**Kick-off: 250 mm quadcopter frame kit**

The regional education office is tendering for quadcopter frame kits for its technical colleges: 300 a year for three years, with spare pieces. Students build the frame, fit their own motors, electronics and battery, and fly in sports halls and on dry fields at 5 to 35 °C. They then strip it for the next class. They have one cross-head screwdriver, and a broken piece must be replaceable on its own.

Opposite motors stand 250 mm apart and turn 152 mm propellers, with at least 20 mm between neighbouring tips. The frame carries 315 g of fitted parts, takes 4 N of thrust at each motor and survives a 3 g landing. At full thrust no motor may rise more than 3 mm relative to the middle.

The whole kit may weigh 65 g. Built, without motors, it must fit shelves 65 mm high. Unbuilt, it ships in a carton 230 × 230 × 20 mm inside.

It must accept:

- motors with two M3 holes 16 mm apart and two more 14 to 19 mm apart across them, or six M2 holes on a 24 mm circle, and an 8 mm shaft clip
- flight boards on 45 mm and 30.5 mm M3 squares, for flight along an arm or between two arms
- a battery of 60 × 30 × 20 mm, kept 10 mm off the floor, with room for its leads

The kit includes the battery strap and board spacers.

The tender price leaves us a factory cost of €20 a kit. We are a small sheet-routing shop. Tooling bought for this job may not exceed €1,000, and our smallest dependable cutter is 1.5 mm.

**Design reasoning**

**What the frame has to resist**

Four rotors at 4 N pull up on the corners while the battery and boards hold the middle down. A 3 g landing puts 0.315 × 9.81 × 3 = 9.3 N on the frame. These forces are small, but they act far out, on a kit that may weigh only 65 g. Stiffness for its weight is therefore the problem, more than strength.

The motors go on a square. With a 250 mm diagonal its side is 176.8 mm, which leaves 24.8 mm between propeller tips. A stretched rectangle with a 160 mm short side would leave only 8 mm.

**Why a flat plate is not enough**

The simplest frame is one flat plate. Take an arm of 1.5 mm glass-filled nylon with 14 mm of width in its strips, held 93 mm inboard of the motor. Its second moment is 14 × 1.5³ / 12 = 3.9 mm⁴. With a modulus of 6,000 MPa, 4 N would bend it by about 45 mm. Getting down to 3 mm takes a plate 3.7 mm thick. A main plate that weighs about 23 g at 1.5 mm would then weigh 57 g, and with 8 g of hardware and loose parts and a 2 g top plate the kit is over its limit.

A moulded shell would be stiff, but its tool costs more than €1,000, and a one-piece body with legs does not fit a 20 mm carton.

So the frame is built up from flat pieces into a truss. A thin main plate is the top chord, upright ribs stand under its arms, and a ring 30 mm lower ties the ribs together. The rotor lifts the rib's outer end, the ring goes into tension and the plate into compression. With 2 N on each rib, 70.4 mm outside the bearing face of its inner tab, and 31.5 mm between the middles of plate and ring, each rib pulls on the ring with about 2 × 70.4 / 31.5 = 4.5 N.

**Two ribs to an arm, and an open ring**

One rib on the arm's centreline would leave the pad free to twist and would stand where the motor wires run. Two ribs, 23 mm apart at their outer hooks and 41 mm apart at their inner tabs, hold the pad level and leave a channel for the wires. All eight are the same piece.

A closed lower disc would tie the feet too, but at 1.5 mm it weighs about 24 g against 7 g for the ring, and takes the kit to 72 g. The ring's 104 mm bore also lets the battery pass up through it.

The pack goes under the hub. The 15 mm space above the hub is for boards and cannot take a 20 mm pack. The plate's underside stands 36 mm above the floor. Less the pack and two layers of 1.2 mm strap, 13.6 mm remains. Ribs 6 mm shallower would leave 7.6 mm and miss the 10 mm.

**One sheet of glass-filled nylon**

All four routed designs come from 1.5 mm PA6-GF30 sheet and weigh about 47 g together.

- Glass-epoxy would bring them to about 64 g and the kit to 72 g.
- Carbon laminate meets the weight, but costs several times as much per square metre, and even nylon is not yet costed against the €20.
- Unfilled nylon is lighter, but has well under half the stiffness.

A 2 mm main plate would make a stronger hub, but adds nearly 8 g, which leaves only 2 g of the allowance, and needs a second stock thickness.

**Joints that close without screws**

Sixteen more M3 screws, two for each rib, would add about 12 g, and a 1.5 mm edge cannot hold their threads. Glue would prevent the stripping that the colleges need. The ribs therefore snap in.

Each rib is hooked into the plate at 7°, slid 3 mm outward and swung up. Its middle tab is a wedge and its inner tab an arrow head. Between them they grip 21.08 mm of plate in a 21.00 mm gap. The ring's rim is gripped in the same way between a toe and the flank of the round foot, again with 0.08 mm of interference. If each of the two pieces is 0.05 mm out the wrong way, 0.02 mm of play is left, so the router's spread must be measured before release.

The rib is its own spring. Arches thin its 4.5 mm chords to 2.1 mm under the plate and 1.7 mm over the ring, so that they bend as the joints click home. I estimate up to about 70 MPa there at the tight end of the tolerance. That is close to what this nylon springs back from, so it must be tested. The ring's edges must be well rounded, because sharper ones raise the figure.

**Hub, pads and boards**

The pads are 31.5 mm across, which leaves 2.65 mm of nylon outside the M2 holes. Curved side strips, 3 mm wide, brace one pad against the next.

Four nylon posts stand on the 45 mm board pattern, 5 mm inboard of where the bars over the ribs meet. A light top plate joins their upper ends and carries a receiver or small board. In the main plate both board patterns appear twice, 45° apart, for the two flight directions. All eight 45 mm holes are countersunk, because in a plain one the lower screws would stand 1 mm proud. Posts and top plate can therefore be built turned by 45°, and carry either board between two arms, for a little more routing time.

A 45 mm board goes under the posts, on 6 mm spacers. The lower screws hold the spacers, and the posts screw down onto the spacers' studs and clamp the board. Laid on top of the posts, with 18 mm spacers over it to clear its plugs, the board would bring the frame to about 76 mm, 11 mm too high for the shelves.

The hub has an oval 18.5 mm wide for leads, but a 60 mm pack centred under it covers the oval, and its leads then rise past the pack's end through the windows round the hub. Motor wires go down through the arm's outer window, follow its middle strip between the ribs and come up through the windows round the hub. Strap slots 30 mm apart suit the pack's width.

**Routing 300 kits a year**

The sheet is taped down. Holes, slots and windows are cut first, while it is still whole, and the outline last. Inside corners are at least 0.8 mm in radius at the fits, for the 1.5 mm cutter. Slot ends that must bear squarely get a relief to each side. The fitting edges take a finishing pass, and the programs are set to each lot's measured thickness, so spares should be matched to their lot.

Ribs, ring and top plate are tumbled. The main plate's open web would tangle in the barrel, so the router breaks its edges from both sides. While it is turned over, it also gets its slot mouths and countersinks.

**Bought parts**

Posts, spacers and nuts are catalogue nylon, and the eight M3 screws are stainless with cross recesses. The lower four are countersunk, so the battery lies flat. They are 6 mm long and reach 4.5 mm into a post, or into the 5 mm thread of a spacer, where 8 mm screws would strike the bottom. The upper four are 8 mm long and reach 6.5 mm, which leaves 4 mm between the tips in a post.

**Building and stripping**

Posts go on first, then the ribs one by one. For a 45 mm board the spacers go on first instead, and the posts follow with the board. The ring is pressed on corner by corner, and the top plate goes on last, after the electronics. To change a rib, the ring comes off first, because it locks all eight. The lower screws stay reachable through the ring.

**Check against the brief**

- Tip gap: met, 24.8 mm against 20.
- Motor fits: met, by M3 holes 16 mm and slots 14 to 19 mm apart, six M2 holes on 24 mm and an 8.4 mm hole for the clip.
- Battery fit: met. The strap needs about 103 of its 200 mm, and the leads have about 9 mm past the pack's end.
- Boards: met along an arm, for a 45 mm board on the spacers, and for a 30.5 mm board on the top plate with the students' own M3 screws. Met between two arms in the same way, with posts and top plate turned by 45°.
- Battery clearance: met, 13.6 mm against 10.
- Kit mass: met by estimate, about 55 g against 65.
- Shelf height: met, 56.4 mm over the screw heads with the posts on the main plate. With spacers and a 45 mm board 1.6 mm thick under the posts it is 37.5 + 6 + 1.6 + 15 + 1.5 + 2.4 = 64 mm. The 6 mm under that board and the 15 mm over it must be checked with the colleges' boards, plugs in. A 30.5 mm board on the top plate has 65 − 54 = 11 mm for everything; a taller one must hang under it.
- Carton: met. The largest piece is 208.3 mm square, against 230, and the pieces stack under 12 mm deep, against 20.
- One screwdriver: met, all eight screws are cross-recessed.
- Pieces replaceable singly: not shown. The force that frees a snap must be worked out, and spares marked with their lot. Wear of the snaps over many rebuilds is to be tested.
- Motor rise at full thrust: estimated at 1.5 mm, to be tested.
- 315 g payload, 4 N thrust and 3 g landing: to be tested. The hub is estimated to break at about 63 N, against 9.3 N, but a skid on one foot can overstrain its toe.
- 5 to 35 °C: to be tested, as nylon creeps and the joints' preload will relax.
- Tooling: standard cutters only, but they and a tumbling barrel, if the shop has none, must be priced against the €1,000.
- 300 kits a year, with spares: not shown until the routing is timed.
- €20: not costed. Sheet, routing time and hardware must be priced. Nylon sheet in one thickness, eight equal ribs, snapped joints and catalogue hardware serve it.

The thin nylon has its price. By estimate, a flat drop on a hard floor from much over 0.08 m can overstrain the hub. The top plate fails a hand's full push, being near its limit at about 20 N. A foot pushed sideways overstrains its toe at about 5 N. These stay open. A 3 g landing on one foot, with the frame's own mass, puts 0.37 × 9.81 × 3 = 10.9 N on it and overstrains the toe once friction passes 5 / 10.9 = 0.46, so toe and rim must grow. The education office must still say what drops and pushes the hub and top plate have to take.

design.py (build123d, millimetres) builds the pieces and their assembly, and ends with product, the parts list, where each made piece names the folder of its shop programs. Its other words: bodies: what moves as one, the first standing still; joins: how the copies of a body hold; order: each copy with the way it comes from, and how far; beside: lies by the product; carries: the load of its use; yearly: how many are made in a year; spec: the ratings, loads, sizes and flows of such a product; tools: tool points with their payload.

FILE: design.py
"""MINI-250 quadcopter frame: a web plate, eight truss ribs, a tie ring and a top plate on four posts.

The frame has no moving joint. Motors, propellers, speed controllers, flight controller, wiring and battery are the buyer's;
the frame gives them their pads, hole patterns and strap slots, and the kit adds a strap, four board spacers and four nuts.
In flight each pad lifts the hooks of its two ribs, their stays pull on the feet, and the ring ties the feet together.
Ribs and ring go on without a tool, and every joint closes tight. A rib is hooked in at a slant and swung up: the hook pinches
the plate, and the middle tab wedges the bar against the dovetail of the arrow head. The ring is pressed on corner by corner:
each round foot wedges its rim against the dovetail of a solid toe. Both wedges pass a peak and click home, still under preload.
"""
import math

from build123d import *


# Sheet and tab joints
SHEET = 1.5                 # every plate and rib is routed from this one thickness
SLOT_W = SHEET + 0.1        # slots and hook throats; SHEET is set to each lot as measured
GRIP = 0.04                 # interference at each face that locates a rib: 0.08 between a wedge and its dovetail
LAND = 0.5                  # each wedge ends in a flat this high, which bears when it is home
PLAY = 0.15                 # at faces that must not bear
RELIEF_R = 0.8              # reliefs and inside corners take a 1.5 mm cutter
LEAD_IN = 0.5               # chamfer on tabs and on the mouths of their slots
MOUTH_W = SLOT_W + 2 * LEAD_IN
M2_HOLE, M3_HOLE = 2.2, 3.2  # ISO 273 fine
M3_SLOT = 3.4               # ISO 273 medium

# Main plate
ARM = 125                   # centre to motor axis
PAD_D, PAD_BLEND = 31.5, 6
WAIST, SIDE_R = 67.3, 122   # centre to the hollow of a side, and its radius
WEB_W = 3                   # side strips and spokes
BAR_W = 5.5                 # the bars that the ribs stand under
BAR_ROOT = 37               # two bars meet here, midway between two arms
BAR_ANGLE = 55              # from there to the pad, closing on the arm by 10 degrees
BAR_CLOSING = math.sin(math.radians(BAR_ANGLE - 45))
APEX_ALONG = BAR_ROOT * math.sin(math.radians(45)) / BAR_CLOSING        # an arm's two bars would meet so far from their roots,
APEX_R = BAR_ROOT * math.sin(math.radians(BAR_ANGLE)) / BAR_CLOSING     # and so far from the centre
BRACE_CENTRE, BRACE_R, BRACE_W = (-13, 46), 65.8, 3.5  # the curved brace from bar to spoke
WINDOW_END_SPOKE, WINDOW_END_BAR = 108.5, 75           # where the outer window ends, along each
NOOK_R, CORNER_R, SWEEP_R = 1.5, 2.4, 4                # window corners, from the tightest to the widest
HUB_R = 24.5
BOSS_R = 3.5                # round a hole in a spoke
OVAL_W, OVAL_R, OVAL_END_R = 18.5, 34, 7    # opening for the leads: width, flanks, ends
STRAP_X, STRAP_L, STRAP_W = 15, 21, 4.5     # slots for a battery strap up to 20 wide; the pack lies flat under the hub
BOARD_PITCH = 45            # flight controller pattern 45 x 45, M3; the posts use it too
SMALL_BOARD_PITCH = 30.5    # flight controller pattern 30.5 x 30.5, M3
BOARD_R = BOARD_PITCH / math.sqrt(2)
SMALL_BOARD_R = SMALL_BOARD_PITCH / math.sqrt(2)

# Motor pad: base of a 22-size outrunner, M3 on a 16 x 19 cross, or a small motor's flange, M2 on PCD 24.
# The buyer's M3 screws take ISO 7089 washers and 0.25 N m, which puts 15 MPa on the nylon
SHAFT_HOLE = 8.4            # clears the shaft's end and its clip
MOTOR_PITCH = 16
MOTOR_SLOT_IN, MOTOR_SLOT_OUT = 14, 19
FLANGE_PCD = 24

# Ring
RING_BORE = 104
RING_FLATS = 120            # across the straight sides, and across the hollow ones under the arms
RING_SIDE_R = APEX_R - RING_FLATS / 2       # struck from the bars' apex, so that the edge is square to both ribs
RING_CORNER_R = 4

# Rib: x runs outward from the middle tab, y up from the main plate's underside
RIB_AT = 56.5               # the middle tab, along the bar from its root
RIB_BACK, RIB_DEPTH = -35.5, 36
RIB_TIP = 35                # ends short of the M2 screw heads under the pad
RING_DROP = 30              # the ring's seat below the main plate
CHORD = 4.5                 # top and bottom chords
STAY_W, STAY_ANGLE = 3, 36  # the straight stay from foot to tip
FOOT_R = 7                  # the round foot is the ring's wedge; its flank bears on the ring's edge
FLANK_X = APEX_ALONG - RING_SIDE_R - RIB_AT - GRIP
FOOT_X = FLANK_X + math.sqrt(FOOT_R ** 2 - (RING_DROP + LAND + FOOT_R - RIB_DEPTH) ** 2)
COLUMN_X, COLUMN_W = -29.3, 3.3             # the bowed inner column, at half height
COLUMN_BACK_R, COLUMN_FRONT_R = 16, 34
STRUT_CENTRE, STRUT_R, STRUT_W = (-36, 7), 36.3, 3.2    # the curved strut from foot to middle tab
RIB_CORNER_R, RIB_BLEND_R, RIB_END_R = 3, 7, 0.6
SWING = 7                   # degrees; a rib is hooked in at this slant, and its tip and its hook's throat fall by as much
TAB_L, TAB_H = 8, 3         # middle tab: its back takes the truss's thrust
TAB_WEDGE = 25              # degrees; the slope of that back
OUTER_BACK, OUTER_SEAT = 23, 29             # outer hook: the pad's lift hangs on it, and the rib swings about its seat
HOOK_NOSE = 3               # its reach over the plate; the slot is as much longer behind it
OUTER_H, OUTER_RAKE, OUTER_R = 4.5, 1, 1.5
INNER_BACK, INNER_SEAT = -31, -25           # inner tab: its arrow head keeps the rib's inner end against the plate
HORN_FOOT, HORN_X, HORN_H = -28.5, -26, 6   # the arrow head; its spring is the top chord
HORN_BARB, HORN_CREST = 0.4, 3.5            # its dovetail leans so far over the plate, at this height
TOE_BACK = -34.5            # the shoulder that the ring seats against
PEG_BACK, PEG_FRONT, PEG_H = -31, -25.6, 4  # the toe's tab, through the ring
PEG_BARB, PEG_POINT = 0.3, 0.8              # its dovetail under the ring
PEG_RAMP = 20               # degrees; the dovetail's slope, steep enough to catch the rim's tumbled edge
ARCH_UNDERCUT = 2.3         # an arch in front of each dovetail lets its chord spring; it reaches under the tab, whose neck springs too
HORN_ARCH_L, HORN_ARCH_H = 6, 2.4           # under the bar, from the arrow head's front
TOE_ARCH_H = 2.8            # over the ring's rim, from toe to foot

# Top plate
TOP_WAIST, TOP_SIDE_R = 23, 60
LUG_R = 4.5
TOP_WEB_W = 2.2
TOP_HUB_R = 8
TOP_WINDOW_REACH, TOP_TIP_R = 28.5, 3

# Nylon hexagon standoff M3 x 15, and pan head screw ISO 7045 M3 x 8; only the grip of the nylon thread locks the screws,
# 6.5 mm of it above and 4.5 mm below
THREAD, PITCH = 3, 0.5
POST_H, POST_AF = 15, 5.5
SCREW_L, SCREW_POINT = 8, 0.35
LOWER_SCREW_L = 6           # ends inside a board spacer's thread too
HEAD_D, HEAD_H, HEAD_SIDE = 5.6, 2.4, 1
RECESS_D, RECESS_W, RECESS_DEPTH = 3, 0.7, 1.7
FLUSH_HEAD_D, FLUSH_RIM = 5, 0.1            # the lower screws have small countersunk heads, flush in the battery's seat
SINK_D = FLUSH_HEAD_D + 2 * FLUSH_RIM       # 90 degrees, two thirds of the sheet deep

# Loose in the kit. Under a 45 mm flight controller the spacers take the posts' place on the lower screws, and the posts clamp
# the board on the spacers' studs; without a top plate the nuts clamp it
SPACER_H, STUD_L = 6, 6
SPACER_TAPPED = 5
NUT_H = 2.4                 # ISO 4032 M3, in nylon
TIE_L, TIE_W, TIE_T = 200, 10, 1.2          # the battery's hook-and-loop strap, folded double
KIT_X, KIT_PITCH = -125, 10                 # they lie in rows to the left of the frame

# Heights above the floor; the frame stands on the ribs' feet
DECK_Z = RIB_DEPTH
RING_Z = DECK_Z - RING_DROP - SHEET
POST_Z = DECK_Z + SHEET
TOP_Z = POST_Z + POST_H

PADS = PolarLocations(ARM, 4, start_angle=45).locations
POSTS = PolarLocations(BOARD_R, 4, rotate=False).locations
POST_HOLES = PolarLocations(BOARD_R, 8, rotate=False).locations     # the posts can also be built turned by 45 degrees
# The eight bars, each with its origin at the middle tab and x toward the pad
BARS = [Rot(Z=turn) * Pos(BAR_ROOT, 0) * Rot(Z=side * BAR_ANGLE) * Pos(RIB_AT, 0) for turn in range(0, 360, 90) for side in (1, -1)]
# Slots along a bar, each from start to end: three for a rib in the main plate, and one in the ring
INNER_SLOT = (INNER_BACK - RELIEF_R, INNER_SEAT - GRIP)
MIDDLE_SLOT = (GRIP - TAB_L / 2, TAB_L / 2 + RELIEF_R)
OUTER_SLOT = (OUTER_BACK - HOOK_NOSE - PLAY, OUTER_SEAT)
PEG_SLOT = (PEG_BACK - RELIEF_R, PEG_FRONT - GRIP)
PLATE_SLOTS = (INNER_SLOT, MIDDLE_SLOT, OUTER_SLOT)


def polar(length, angle, start=(0, 0)):
    """The point at that length and angle from start."""
    return start[0] + length * math.cos(math.radians(angle)), start[1] + length * math.sin(math.radians(angle))


def corners(sketch, *points):
    """The sketch's corners nearest to these points."""
    return [sketch.vertices().sort_by_distance(Vector(point))[0] for point in points]


def tab_slot(start, end, square=()):
    """A slot along x for a tab that reaches from start to end. The ends listed in square have a T-bone relief; round ends meet the tab's corners."""
    round_inset = math.sqrt(SLOT_W ** 2 - SHEET ** 2) / 2
    first, last = (x + way * (RELIEF_R if x in square else round_inset) for x, way in ((start, 1), (end, -1)))
    with BuildSketch() as slot:
        with Locations(((first + last) / 2, 0)):
            Rectangle(last - first, SLOT_W)
        for x, centre in ((start, first), (end, last)):
            with Locations((centre, 0)):
                if x in square:
                    SlotCenterToCenter(SLOT_W, 2 * RELIEF_R, rotation=90)
                else:
                    Circle(SLOT_W / 2)
    return slot.sketch


def slot_mouth(start, end):
    """The outline of a slot's chamfered mouth; the chamfer runs out before the ends, which stay square."""
    with BuildSketch() as mouth:
        with Locations(((start + end) / 2, 0)):
            SlotOverall(end - start - 2 * PLAY, MOUTH_W)
    return mouth.sketch


def arm_cell():
    """The room between the first arm's spoke and its bar, from the centre to the pad."""
    root = (BAR_ROOT, 0)
    with BuildSketch() as cell:
        Polygon((0, 0), root, polar(WINDOW_END_BAR, BAR_ANGLE, root), polar(WINDOW_END_SPOKE, 45), align=None)
        Rectangle(2 * ARM, WEB_W, mode=Mode.SUBTRACT)
        Rectangle(2 * ARM, WEB_W, rotation=45, mode=Mode.SUBTRACT)
        with Locations(BARS[0]):
            Rectangle(2 * ARM, BAR_W, mode=Mode.SUBTRACT)
    return cell.sketch


def inner_window():
    """The petal between hub and brace."""
    with BuildSketch() as window:
        add(arm_cell())
        with Locations(BRACE_CENTRE):
            Circle(BRACE_R, mode=Mode.INTERSECT)
        Circle(HUB_R, mode=Mode.SUBTRACT)
        with PolarLocations(BOARD_R, 8):
            Circle(BOSS_R, mode=Mode.SUBTRACT)
        fillet(window.vertices(), NOOK_R)
    return window.sketch


def outer_window():
    """The long window between brace and pad."""
    with BuildSketch() as window:
        add(arm_cell())
        with Locations(BRACE_CENTRE):
            Circle(BRACE_R + BRACE_W, mode=Mode.SUBTRACT)
        *tight, wide = window.vertices().sort_by(Axis.X)
        fillet(tight, CORNER_R)
        fillet(corners(window, wide), SWEEP_R)
    return window.sketch


def side_window():
    """The triangle between two bars and the side strip."""
    root = (BAR_ROOT, 0)
    with BuildSketch() as window:
        Polygon(root, polar(WINDOW_END_BAR, -BAR_ANGLE, root), polar(WINDOW_END_BAR, BAR_ANGLE, root), align=None)
        with Locations(*BARS[:2]):
            Rectangle(2 * ARM, BAR_W, mode=Mode.SUBTRACT)
        with Locations((WAIST + SIDE_R, 0)):
            Circle(SIDE_R + WEB_W, mode=Mode.SUBTRACT)
        fillet(window.vertices().sort_by(Axis.X)[1:], CORNER_R)
        fillet(corners(window, root), SWEEP_R)
    return window.sketch


def hub_oval():
    """The opening that the battery's leads come up through."""
    with BuildSketch() as oval:
        with Locations((OVAL_R - OVAL_W / 2, 0)):
            Circle(OVAL_R)
        with Locations((OVAL_W / 2 - OVAL_R, 0)):
            Circle(OVAL_R, mode=Mode.INTERSECT)
        fillet(corners(oval, (0, -HUB_R), (0, HUB_R)), OVAL_END_R)
    return oval.sketch


def make_main_plate():
    with BuildPart() as plate:
        with BuildSketch() as star:
            Circle(ARM)
            with PolarLocations(WAIST + SIDE_R, 4):
                Circle(SIDE_R, mode=Mode.SUBTRACT)
            with Locations(*PADS):
                Circle(PAD_D / 2)
            fillet([v for v in star.vertices() if Vector(v).length < ARM], PAD_BLEND)
        extrude(amount=SHEET)

        with BuildSketch():  # windows of the web
            with PolarLocations(0, 4):
                add(inner_window())
                add(outer_window())
            mirror(about=Plane.XZ)
            with PolarLocations(0, 4):
                add(side_window())
        extrude(amount=SHEET, mode=Mode.SUBTRACT)

        with BuildSketch():  # hub: lead opening and strap slots
            add(hub_oval())
            with Locations((-STRAP_X, 0), (STRAP_X, 0)):
                SlotOverall(STRAP_L, STRAP_W, rotation=90)
        extrude(amount=SHEET, mode=Mode.SUBTRACT)

        with BuildSketch():  # three slots for each rib: inner tab, middle tab, outer hook
            with Locations(*BARS):
                add(tab_slot(*INNER_SLOT, square=INNER_SLOT[1:]))
                add(tab_slot(*MIDDLE_SLOT, square=MIDDLE_SLOT[:1]))
                add(tab_slot(*OUTER_SLOT))
        extrude(amount=SHEET, mode=Mode.SUBTRACT)

        with BuildSketch():  # their mouths, on the underside
            with Locations(*BARS):
                for slot in PLATE_SLOTS:
                    add(slot_mouth(*slot))
        extrude(amount=SHEET / 2, taper=45, mode=Mode.SUBTRACT)

        with BuildSketch():  # motor pads
            with Locations(*PADS):
                Circle(SHAFT_HOLE / 2)
                with PolarLocations(MOTOR_PITCH / 2, 2):
                    Circle(M3_HOLE / 2)
                with PolarLocations((MOTOR_SLOT_IN + MOTOR_SLOT_OUT) / 4, 2, start_angle=90):
                    SlotCenterToCenter((MOTOR_SLOT_OUT - MOTOR_SLOT_IN) / 2, M3_SLOT)
                with PolarLocations(FLANGE_PCD / 2, 6):
                    Circle(M2_HOLE / 2)
        extrude(amount=SHEET, mode=Mode.SUBTRACT)

        for radius in (BOARD_R, SMALL_BOARD_R):  # each board pattern twice, for X and for plus flight
            with PolarLocations(radius, 8):
                Hole(M3_HOLE / 2)

        with Locations(*[at * Rot(X=180) for at in POST_HOLES]):  # the posts' screws sink into the underside, either way round
            CounterSinkHole(M3_HOLE / 2, SINK_D / 2, counter_sink_angle=90)
    return plate.part


def on_stay(inset, y):
    """The point at height y on the line that runs inset above the stay's lower edge."""
    x0, y0 = polar(FOOT_R - inset, STAY_ANGLE - 90, (FOOT_X, FOOT_R - RIB_DEPTH))
    return x0 + (y - y0) / math.tan(math.radians(STAY_ANGLE)), y


def rib_windows():
    """The two openings of the truss, one on each side of its curved strut."""
    top, sill = -CHORD, CHORD - RING_DROP
    with BuildSketch() as windows:
        Polygon((RIB_BACK, top), (RIB_BACK, sill), on_stay(STAY_W, sill), on_stay(STAY_W, top), align=None)
        with Locations((COLUMN_X + COLUMN_W - COLUMN_FRONT_R, -RING_DROP / 2)):
            Circle(COLUMN_FRONT_R, mode=Mode.SUBTRACT)
        with BuildLine():
            CenterArc(STRUT_CENTRE, STRUT_R + STRUT_W / 2, -90, 90)
        trace(line_width=STRUT_W, mode=Mode.SUBTRACT)
        at_sill = windows.vertices().group_by(Axis.Y)[0].sort_by(Axis.X)
        fillet(at_sill[1::2], RIB_BLEND_R)
        fillet(corners(windows, *at_sill[::2]), RIB_CORNER_R)
        fillet(windows.vertices().group_by(Axis.Y)[-1], RIB_CORNER_R)
    return windows.sketch


def outer_hook():
    """The hook at the pad's edge. Its throat, cut at the slant of the swing, takes the plate freely; swung level, the nose pinches it."""
    nose, land = OUTER_SEAT + HOOK_NOSE, SHEET - GRIP
    with BuildSketch() as hook:
        Polygon((OUTER_BACK, 0), (OUTER_SEAT, 0), (OUTER_SEAT, land), (nose, land), (nose, OUTER_H), (OUTER_BACK + OUTER_RAKE, OUTER_H), align=None)
        fillet(hook.vertices().group_by(Axis.Y)[-1], OUTER_R)
        with Locations(Pos(OUTER_SEAT, 0) * Rot(Z=-SWING) * Pos(HOOK_NOSE / 2, SLOT_W / 2)):
            SlotCenterToCenter(HOOK_NOSE, SLOT_W, mode=Mode.SUBTRACT)
    return hook.sketch


def middle_tab():
    """The wedge: its back slopes down to a flat at the root."""
    back, front = -TAB_L / 2, TAB_L / 2
    with BuildSketch() as tab:
        Polygon((back, 0), (front, 0), (front, TAB_H), (back + (TAB_H - LAND) * math.tan(math.radians(TAB_WEDGE)), TAB_H), (back, LAND), align=None)
        chamfer(corners(tab, (front, TAB_H)), LEAD_IN)
    return tab.sketch


def inner_tab():
    """A plain tab with an arrow head. Its front bears on the slot's end, and leans out above the plate as a dovetail."""
    with BuildSketch() as tab:
        Polygon((INNER_BACK, 0), (INNER_SEAT, 0), (INNER_SEAT, SLOT_W), (INNER_SEAT + HORN_BARB, HORN_CREST), (HORN_X, HORN_H), (HORN_FOOT, TAB_H), (INNER_BACK, TAB_H), align=None)
        fillet(corners(tab, (INNER_SEAT, SLOT_W), (HORN_X, HORN_H), (HORN_FOOT, TAB_H)), RELIEF_R)
        chamfer(corners(tab, (INNER_BACK, TAB_H)), LEAD_IN)
    return tab.sketch


def toe_peg():
    """The solid tab under the column. Its front bears on the slot's end; right below the ring it leans out as a dovetail, sooner and faster than the foot draws back, so the rim is caught even without preload."""
    seat, bottom, front = -RING_DROP - SHEET, -RING_DROP - PEG_H, PEG_FRONT + PEG_BARB
    root, crest = (PEG_FRONT, seat), (front, seat - PEG_BARB / math.tan(math.radians(PEG_RAMP)))
    with BuildSketch() as peg:
        Polygon(root, (PEG_FRONT, -RING_DROP), (PEG_BACK, -RING_DROP), (PEG_BACK, bottom), (front, bottom), crest, align=None)
        chamfer(corners(peg, (front, bottom)), PEG_POINT)
        fillet(corners(peg, root, (PEG_BACK, bottom)), RELIEF_R)
    return peg.sketch


def arch(length, rise):
    """The relief that makes a snap's spring. From the root of the tab's front it runs that length along x and rises into the chord; its round end undercuts the tab."""
    with BuildSketch() as relief:
        with Locations(((length - ARCH_UNDERCUT) / 2, rise / 2)):
            SlotOverall(length + ARCH_UNDERCUT, abs(rise))
        with Locations((length / 2, rise / 4)):
            Rectangle(length, abs(rise) / 2)
    return relief.sketch


def make_rib():
    foot = (FOOT_X, FOOT_R - RIB_DEPTH)
    heel = polar(FOOT_R, STAY_ANGLE - 90, foot)
    tip_top = (RIB_TIP, (OUTER_SEAT - RIB_TIP) * math.tan(math.radians(SWING)))
    tip_bottom = (RIB_TIP, heel[1] + (RIB_TIP - heel[0]) * math.tan(math.radians(STAY_ANGLE)))
    waist = -RING_DROP / 2
    with BuildPart() as rib:
        with BuildSketch() as truss:
            Polygon((RIB_BACK, 0), (RIB_BACK, waist), (TOE_BACK, waist), (TOE_BACK, -RING_DROP), (FOOT_X, -RING_DROP), heel, tip_bottom, tip_top, (OUTER_SEAT, 0), align=None)
            with Locations(foot):
                Circle(FOOT_R)
            with Locations((FLANK_X, -RING_DROP)):
                Rectangle(FOOT_R, FOOT_R, align=Align.MAX, mode=Mode.SUBTRACT)
            with Locations((COLUMN_X - COLUMN_BACK_R, waist)):
                Circle(COLUMN_BACK_R, mode=Mode.SUBTRACT)
            ends = truss.vertices().group_by(Axis.X)
            fillet(ends[0] + ends[1] + ends[-1], RIB_END_R)
            add(rib_windows(), mode=Mode.SUBTRACT)
        extrude(amount=SHEET)

        with BuildSketch():
            add([outer_hook(), middle_tab(), inner_tab(), toe_peg()])
        extrude(amount=SHEET)
        roots = [(OUTER_BACK, 0), (TAB_L / 2, 0), (INNER_BACK, 0), (PEG_BACK, -RING_DROP)]  # these lie inside their slots
        fillet([rib.edges().filter_by(Axis.Z).sort_by_distance(Vector(root))[0] for root in roots], RELIEF_R)

        with BuildSketch():  # reliefs where a square edge of the plate or the ring seats in a corner
            with Locations((-TAB_L / 2 - RELIEF_R, 0)):
                Circle(RELIEF_R)
            with Locations((INNER_SEAT, 0)):
                add(arch(HORN_ARCH_L, -HORN_ARCH_H))
            with Locations((PEG_FRONT, -RING_DROP)):
                add(arch(FLANK_X - PEG_FRONT, TOE_ARCH_H))
        extrude(amount=SHEET, mode=Mode.SUBTRACT)
    return rib.part


def make_ring():
    with BuildPart() as ring:
        with BuildSketch() as band:
            Rectangle(RING_FLATS, RING_FLATS)
            with PolarLocations(APEX_R, 4, start_angle=45):
                Circle(RING_SIDE_R, mode=Mode.SUBTRACT)
            fillet(band.vertices(), RING_CORNER_R)
            Circle(RING_BORE / 2, mode=Mode.SUBTRACT)
        extrude(amount=SHEET)

        with BuildSketch():  # a slot for each toe; the rim outside it is gripped between toe and foot
            with Locations(*BARS):
                add(tab_slot(*PEG_SLOT, square=PEG_SLOT[1:]))
        extrude(amount=SHEET, mode=Mode.SUBTRACT)

        with BuildSketch(Plane.XY.offset(SHEET)):  # their mouths
            with Locations(*BARS):
                add(slot_mouth(*PEG_SLOT))
        extrude(amount=-SHEET / 2, taper=45, mode=Mode.SUBTRACT)
    return ring.part


def top_window():
    """One of the four openings between the top plate's spokes."""
    with BuildSketch() as window:
        with Locations((TOP_WEB_W / 2, TOP_WEB_W / 2)):
            Rectangle(BOARD_R, BOARD_R, align=Align.MIN)
        with Locations(polar(TOP_WAIST + TOP_SIDE_R, 45)):
            Circle(TOP_SIDE_R + TOP_WEB_W, mode=Mode.SUBTRACT)
        Circle(TOP_WINDOW_REACH, mode=Mode.INTERSECT)
        Circle(TOP_HUB_R, mode=Mode.SUBTRACT)
        with PolarLocations(SMALL_BOARD_R, 4):
            Circle(BOSS_R, mode=Mode.SUBTRACT)
        outward = window.vertices().sort_by_distance((0, 0, 0))
        at_hub, on_spokes, at_rim = outward[:2], outward[2:-4], outward[-4:].sort_by_distance(Vector(BOARD_R, BOARD_R))
        fillet(at_hub, SWEEP_R)
        fillet(corners(window, *on_spokes, *at_rim[2:]), NOOK_R)
        fillet(corners(window, *at_rim[:2]), TOP_TIP_R)
    return window.sketch


def make_top_plate():
    with BuildPart() as plate:
        with BuildSketch() as outline:
            Circle(TOP_SIDE_R)
            with PolarLocations(TOP_WAIST + TOP_SIDE_R, 4, start_angle=45):
                Circle(TOP_SIDE_R, mode=Mode.SUBTRACT)
            fillet(outline.vertices(), LUG_R)
            with PolarLocations(0, 4):
                add(top_window(), mode=Mode.SUBTRACT)
        extrude(amount=SHEET)

        for radius in (BOARD_R, SMALL_BOARD_R):  # the posts, and a small board or receiver
            with PolarLocations(radius, 4):
                Hole(M3_HOLE / 2)
    return plate.part


def make_post():
    """Bought: nylon hexagon standoff M3 x 15, tapped through."""
    with BuildPart() as post:
        with BuildSketch():
            RegularPolygon(POST_AF / 2, 6, major_radius=False)
            Circle(THREAD / 2, mode=Mode.SUBTRACT)
        extrude(amount=POST_H)
    return post.part


def cross_recess(top):
    """The two wings of a cross recess in a head whose top lies at that height."""
    floor = top - RECESS_DEPTH
    with BuildPart(mode=Mode.PRIVATE) as recess:
        for wing in (Plane.XZ, Plane.YZ):
            with BuildSketch(wing):
                Polygon((-RECESS_D / 2, top), (-RECESS_W / 2, floor), (RECESS_W / 2, floor), (RECESS_D / 2, top), align=None)
            extrude(amount=RECESS_W / 2, both=True)
    return recess.part


def make_screw():
    """Bought: stainless pan head screw ISO 7045 M3 x 8, with a cross recess."""
    shank, rim = THREAD / 2, HEAD_D / 2
    with BuildPart() as screw:
        with BuildSketch(Plane.XZ):
            with BuildLine():
                Polyline((0, HEAD_H), (0, -SCREW_L), (shank - SCREW_POINT, -SCREW_L), (shank, SCREW_POINT - SCREW_L), (shank, 0), (rim, 0), (rim, HEAD_SIDE))
                TangentArc((0, HEAD_H), (rim, HEAD_SIDE), tangent=(1, 0))
            make_face()
        revolve(axis=Axis.Z)
        add(cross_recess(HEAD_H), mode=Mode.SUBTRACT)
    return screw.part


def make_lower_screw():
    """Bought: stainless countersunk screw M3 x 6 with a small head and a cross recess; its top lies at z = 0."""
    shank, rim = THREAD / 2, FLUSH_HEAD_D / 2
    with BuildPart() as screw:
        with BuildSketch(Plane.XZ):
            Polygon((0, 0), (0, -LOWER_SCREW_L), (shank - SCREW_POINT, -LOWER_SCREW_L), (shank, SCREW_POINT - LOWER_SCREW_L), (shank, shank - SINK_D / 2), (rim, -FLUSH_RIM), (rim, 0), align=None)
        revolve(axis=Axis.Z)
        add(cross_recess(0), mode=Mode.SUBTRACT)
    return screw.part


def make_board_spacer():
    """Bought: nylon hexagon standoff M3 x 6 + 6, male-female; the stud points down from z = 0."""
    with BuildPart() as spacer:
        with BuildSketch():
            RegularPolygon(POST_AF / 2, 6, major_radius=False, rotation=30)
        extrude(amount=SPACER_H)
        with Locations((0, 0, SPACER_H)):
            Hole(THREAD / 2, SPACER_TAPPED)
        Cylinder(THREAD / 2, STUD_L, align=(Align.CENTER, Align.CENTER, Align.MAX))
        chamfer(spacer.edges().group_by(Axis.Z)[0], SCREW_POINT)
    return spacer.part


def make_spacer_nut():
    """Bought: nylon hexagon nut M3."""
    with BuildPart() as nut:
        with BuildSketch():
            RegularPolygon(POST_AF / 2, 6, major_radius=False)
            Circle(THREAD / 2, mode=Mode.SUBTRACT)
        extrude(amount=NUT_H)
    return nut.part


def make_battery_strap():
    """Bought: back-to-back hook-and-loop tape, folded double along y."""
    with BuildPart() as strap:
        with BuildSketch(Plane.YZ):
            with Locations((0, TIE_T)):
                Rectangle(TIE_L / 2, 2 * TIE_T)
            with Locations((TIE_L / 4, TIE_T)):
                Circle(TIE_T)
        extrude(amount=TIE_W / 2, both=True)
    return strap.part


if __name__ == "__main__":
    rib, post, screw, lower_screw = make_rib(), make_post(), make_screw(), make_lower_screw()
    spacer, nut = make_board_spacer(), make_spacer_nut()
    on_edge = Location((0, SHEET / 2, DECK_Z), (90, 0, 0))
    row = [KIT_PITCH * n for n in range(1, len(POSTS) + 1)]
    assembly = Compound(children=[
        Location((0, 0, DECK_Z)) * make_main_plate(),  # Main plate-1
        *[bar * on_edge * rib for bar in BARS],  # Rib
        Location((0, 0, RING_Z)) * make_ring(),  # Ring-1
        *[at * Location((0, 0, POST_Z)) * post for at in POSTS],  # Post
        *[at * Location((0, 0, DECK_Z), (180, 0, 0)) * lower_screw for at in POSTS],  # Lower screw
        Location((0, 0, TOP_Z)) * make_top_plate(),  # Top plate-1
        *[at * Location((0, 0, TOP_Z + SHEET)) * screw for at in POSTS],  # Top screw
        Location((KIT_X, 0, 0)) * make_battery_strap(),  # Battery strap-1
        *[Location((KIT_X - KIT_PITCH - STUD_L, y, POST_AF / 2), (0, -90, 0)) * spacer for y in row],  # Board spacer
        *[Location((KIT_X - 2 * KIT_PITCH, -y, 0)) * nut for y in row],  # Spacer nut
    ])


def four(piece):
    """The names of a piece's copies, one for each post."""
    return [f"{piece}-{n}" for n in range(1, len(POSTS) + 1)]


def swing_in(name, bar):
    """A rib's way, read from its place outward: its inner end swings down about the hook's seat, it is drawn back until the nose is free, and lowered."""
    seat = bar * Pos(OUTER_SEAT, 0, DECK_Z)
    return {"put": [name], "turn": {"at": seat.position, "axis": -bar.y_axis.direction, "angle": SWING},
            "path": [bar.x_axis.direction * -HOOK_NOSE, (0, 0, -2 * OUTER_H)]}


def m3(male, start, end):
    """An M3 thread on a bought piece's axis."""
    return {"male": male, "d": THREAD, "pitch": PITCH, "from": [0, 0, start], "to": [0, 0, end]}


MATERIAL = "PA6-GF30"       # black glass-filled nylon sheet
PAYLOAD_KG = 0.315          # all that the buyer fits, at an estimated flying mass of 370 g
THRUST_N = 4                # one 6 x 3 propeller on a 2208 motor at 11.1 V, an estimate
LANDING_G = 3               # a firm landing
RIBS = [f"Rib-{n}" for n in range(1, len(BARS) + 1)]
ROUTED = {"material": MATERIAL, "finish": "#16171d plastic"}
STAINLESS = {"material": "stainless steel 304", "finish": "stainless steel"}
NYLON = {"material": "PA6", "finish": "#e2e0d2 plastic"}
LOOSE_IN_KIT = ["Battery strap-1", *four("Board spacer"), *four("Spacer nut")]

product = {
    "name": "MINI-250 quadcopter frame",
    "yearly": 300,
    "pieces": {
        "Main plate": {"folder": "main_plate", **ROUTED},
        "Rib": {"folder": "rib", **ROUTED},
        "Ring": {"folder": "ring", **ROUTED},
        "Top plate": {"folder": "top_plate", **ROUTED},
        "Post": {"bought": "nylon hexagon standoff M3 x 15, female-female, tapped through, 5.5 across flats", **NYLON, "grams": 0.35,
                 "threads": [m3(False, end, POST_H / 2) for end in (0, POST_H)]},
        "Lower screw": {"bought": "countersunk screw M3 x 6, small head 5 across, 90 degrees, cross recess", **STAINLESS, "grams": 0.35,
                        "threads": [m3(True, (THREAD - SINK_D) / 2, -LOWER_SCREW_L)]},
        "Top screw": {"bought": "ISO7045 M3x8", **STAINLESS},
        "Battery strap": {"bought": "hook-and-loop strap 10 x 200, back to back", "material": "fabric", "finish": "black fabric", "grams": 1.2},
        "Board spacer": {"bought": "nylon hexagon standoff M3 x 6 + 6, male-female, tapped 5 deep, 5.5 across flats", **NYLON, "grams": 0.2,
                         "threads": [m3(True, 0, -STUD_L), m3(False, SPACER_H, SPACER_H - SPACER_TAPPED)]},
        "Spacer nut": {"bought": "nylon hexagon nut M3, 5.5 across flats", **NYLON, "grams": 0.05, "threads": [m3(False, 0, NUT_H)]},
    },
    "bodies": {"frame": ["Main plate-1"]},
    "beside": LOOSE_IN_KIT,
    "joins": [
        *[[name, "Main plate-1", "snap"] for name in RIBS],  # the hook, and the arrow head's dovetail, with the bar tight between it and the middle tab
        *[[name, "Ring-1", "snap"] for name in RIBS],        # the toe's dovetail, with the rim tight between toe and foot
    ],
    "order": [
        {"put": ["Main plate-1"]},
        {"put": four("Post"), "from": [0, 0, 1], "travel": 10},
        {"put": four("Lower screw"), "from": [0, 0, -1], "travel": 10},
        *[swing_in(name, bar) for name, bar in zip(RIBS, BARS)],
        {"put": ["Ring-1"], "from": [0, 0, -1], "travel": 10},
        {"put": ["Top plate-1"], "from": [0, 0, 1], "travel": 10},
        {"put": four("Top screw"), "from": [0, 0, 1], "travel": 10},
        {"put": LOOSE_IN_KIT, "from": [0, 0, 1], "travel": 10},
    ],
    "tools": [{"on": "Main plate-1", "at": [0, 0, DECK_Z], "payload_kg": PAYLOAD_KG}],  # the buyer's motors sit on the pads; the hub is their common centre
    "carries": [{"on": ["Main plate-1"], "newtons": round(PAYLOAD_KG * 9.81 * LANDING_G)}],
    "spec": {
        "grams": 55,
        "mates": [["Main plate-1", f"holes {BOARD_PITCH}"], ["Main plate-1", f"holes {SMALL_BOARD_PITCH}"], ["Main plate-1", f"PCD {FLANGE_PCD}"],
                  ["Top plate-1", f"holes {SMALL_BOARD_PITCH}"]],
        # Full thrust on each pad; in flight the payload's weight and inertia oppose it, not the floor
        "loads": [{"on": "Main plate-1", "newtons": THRUST_N, "way": [0, 0, 1], "at": pad.position + (0, 0, POST_Z)} for pad in PADS],
    },
}
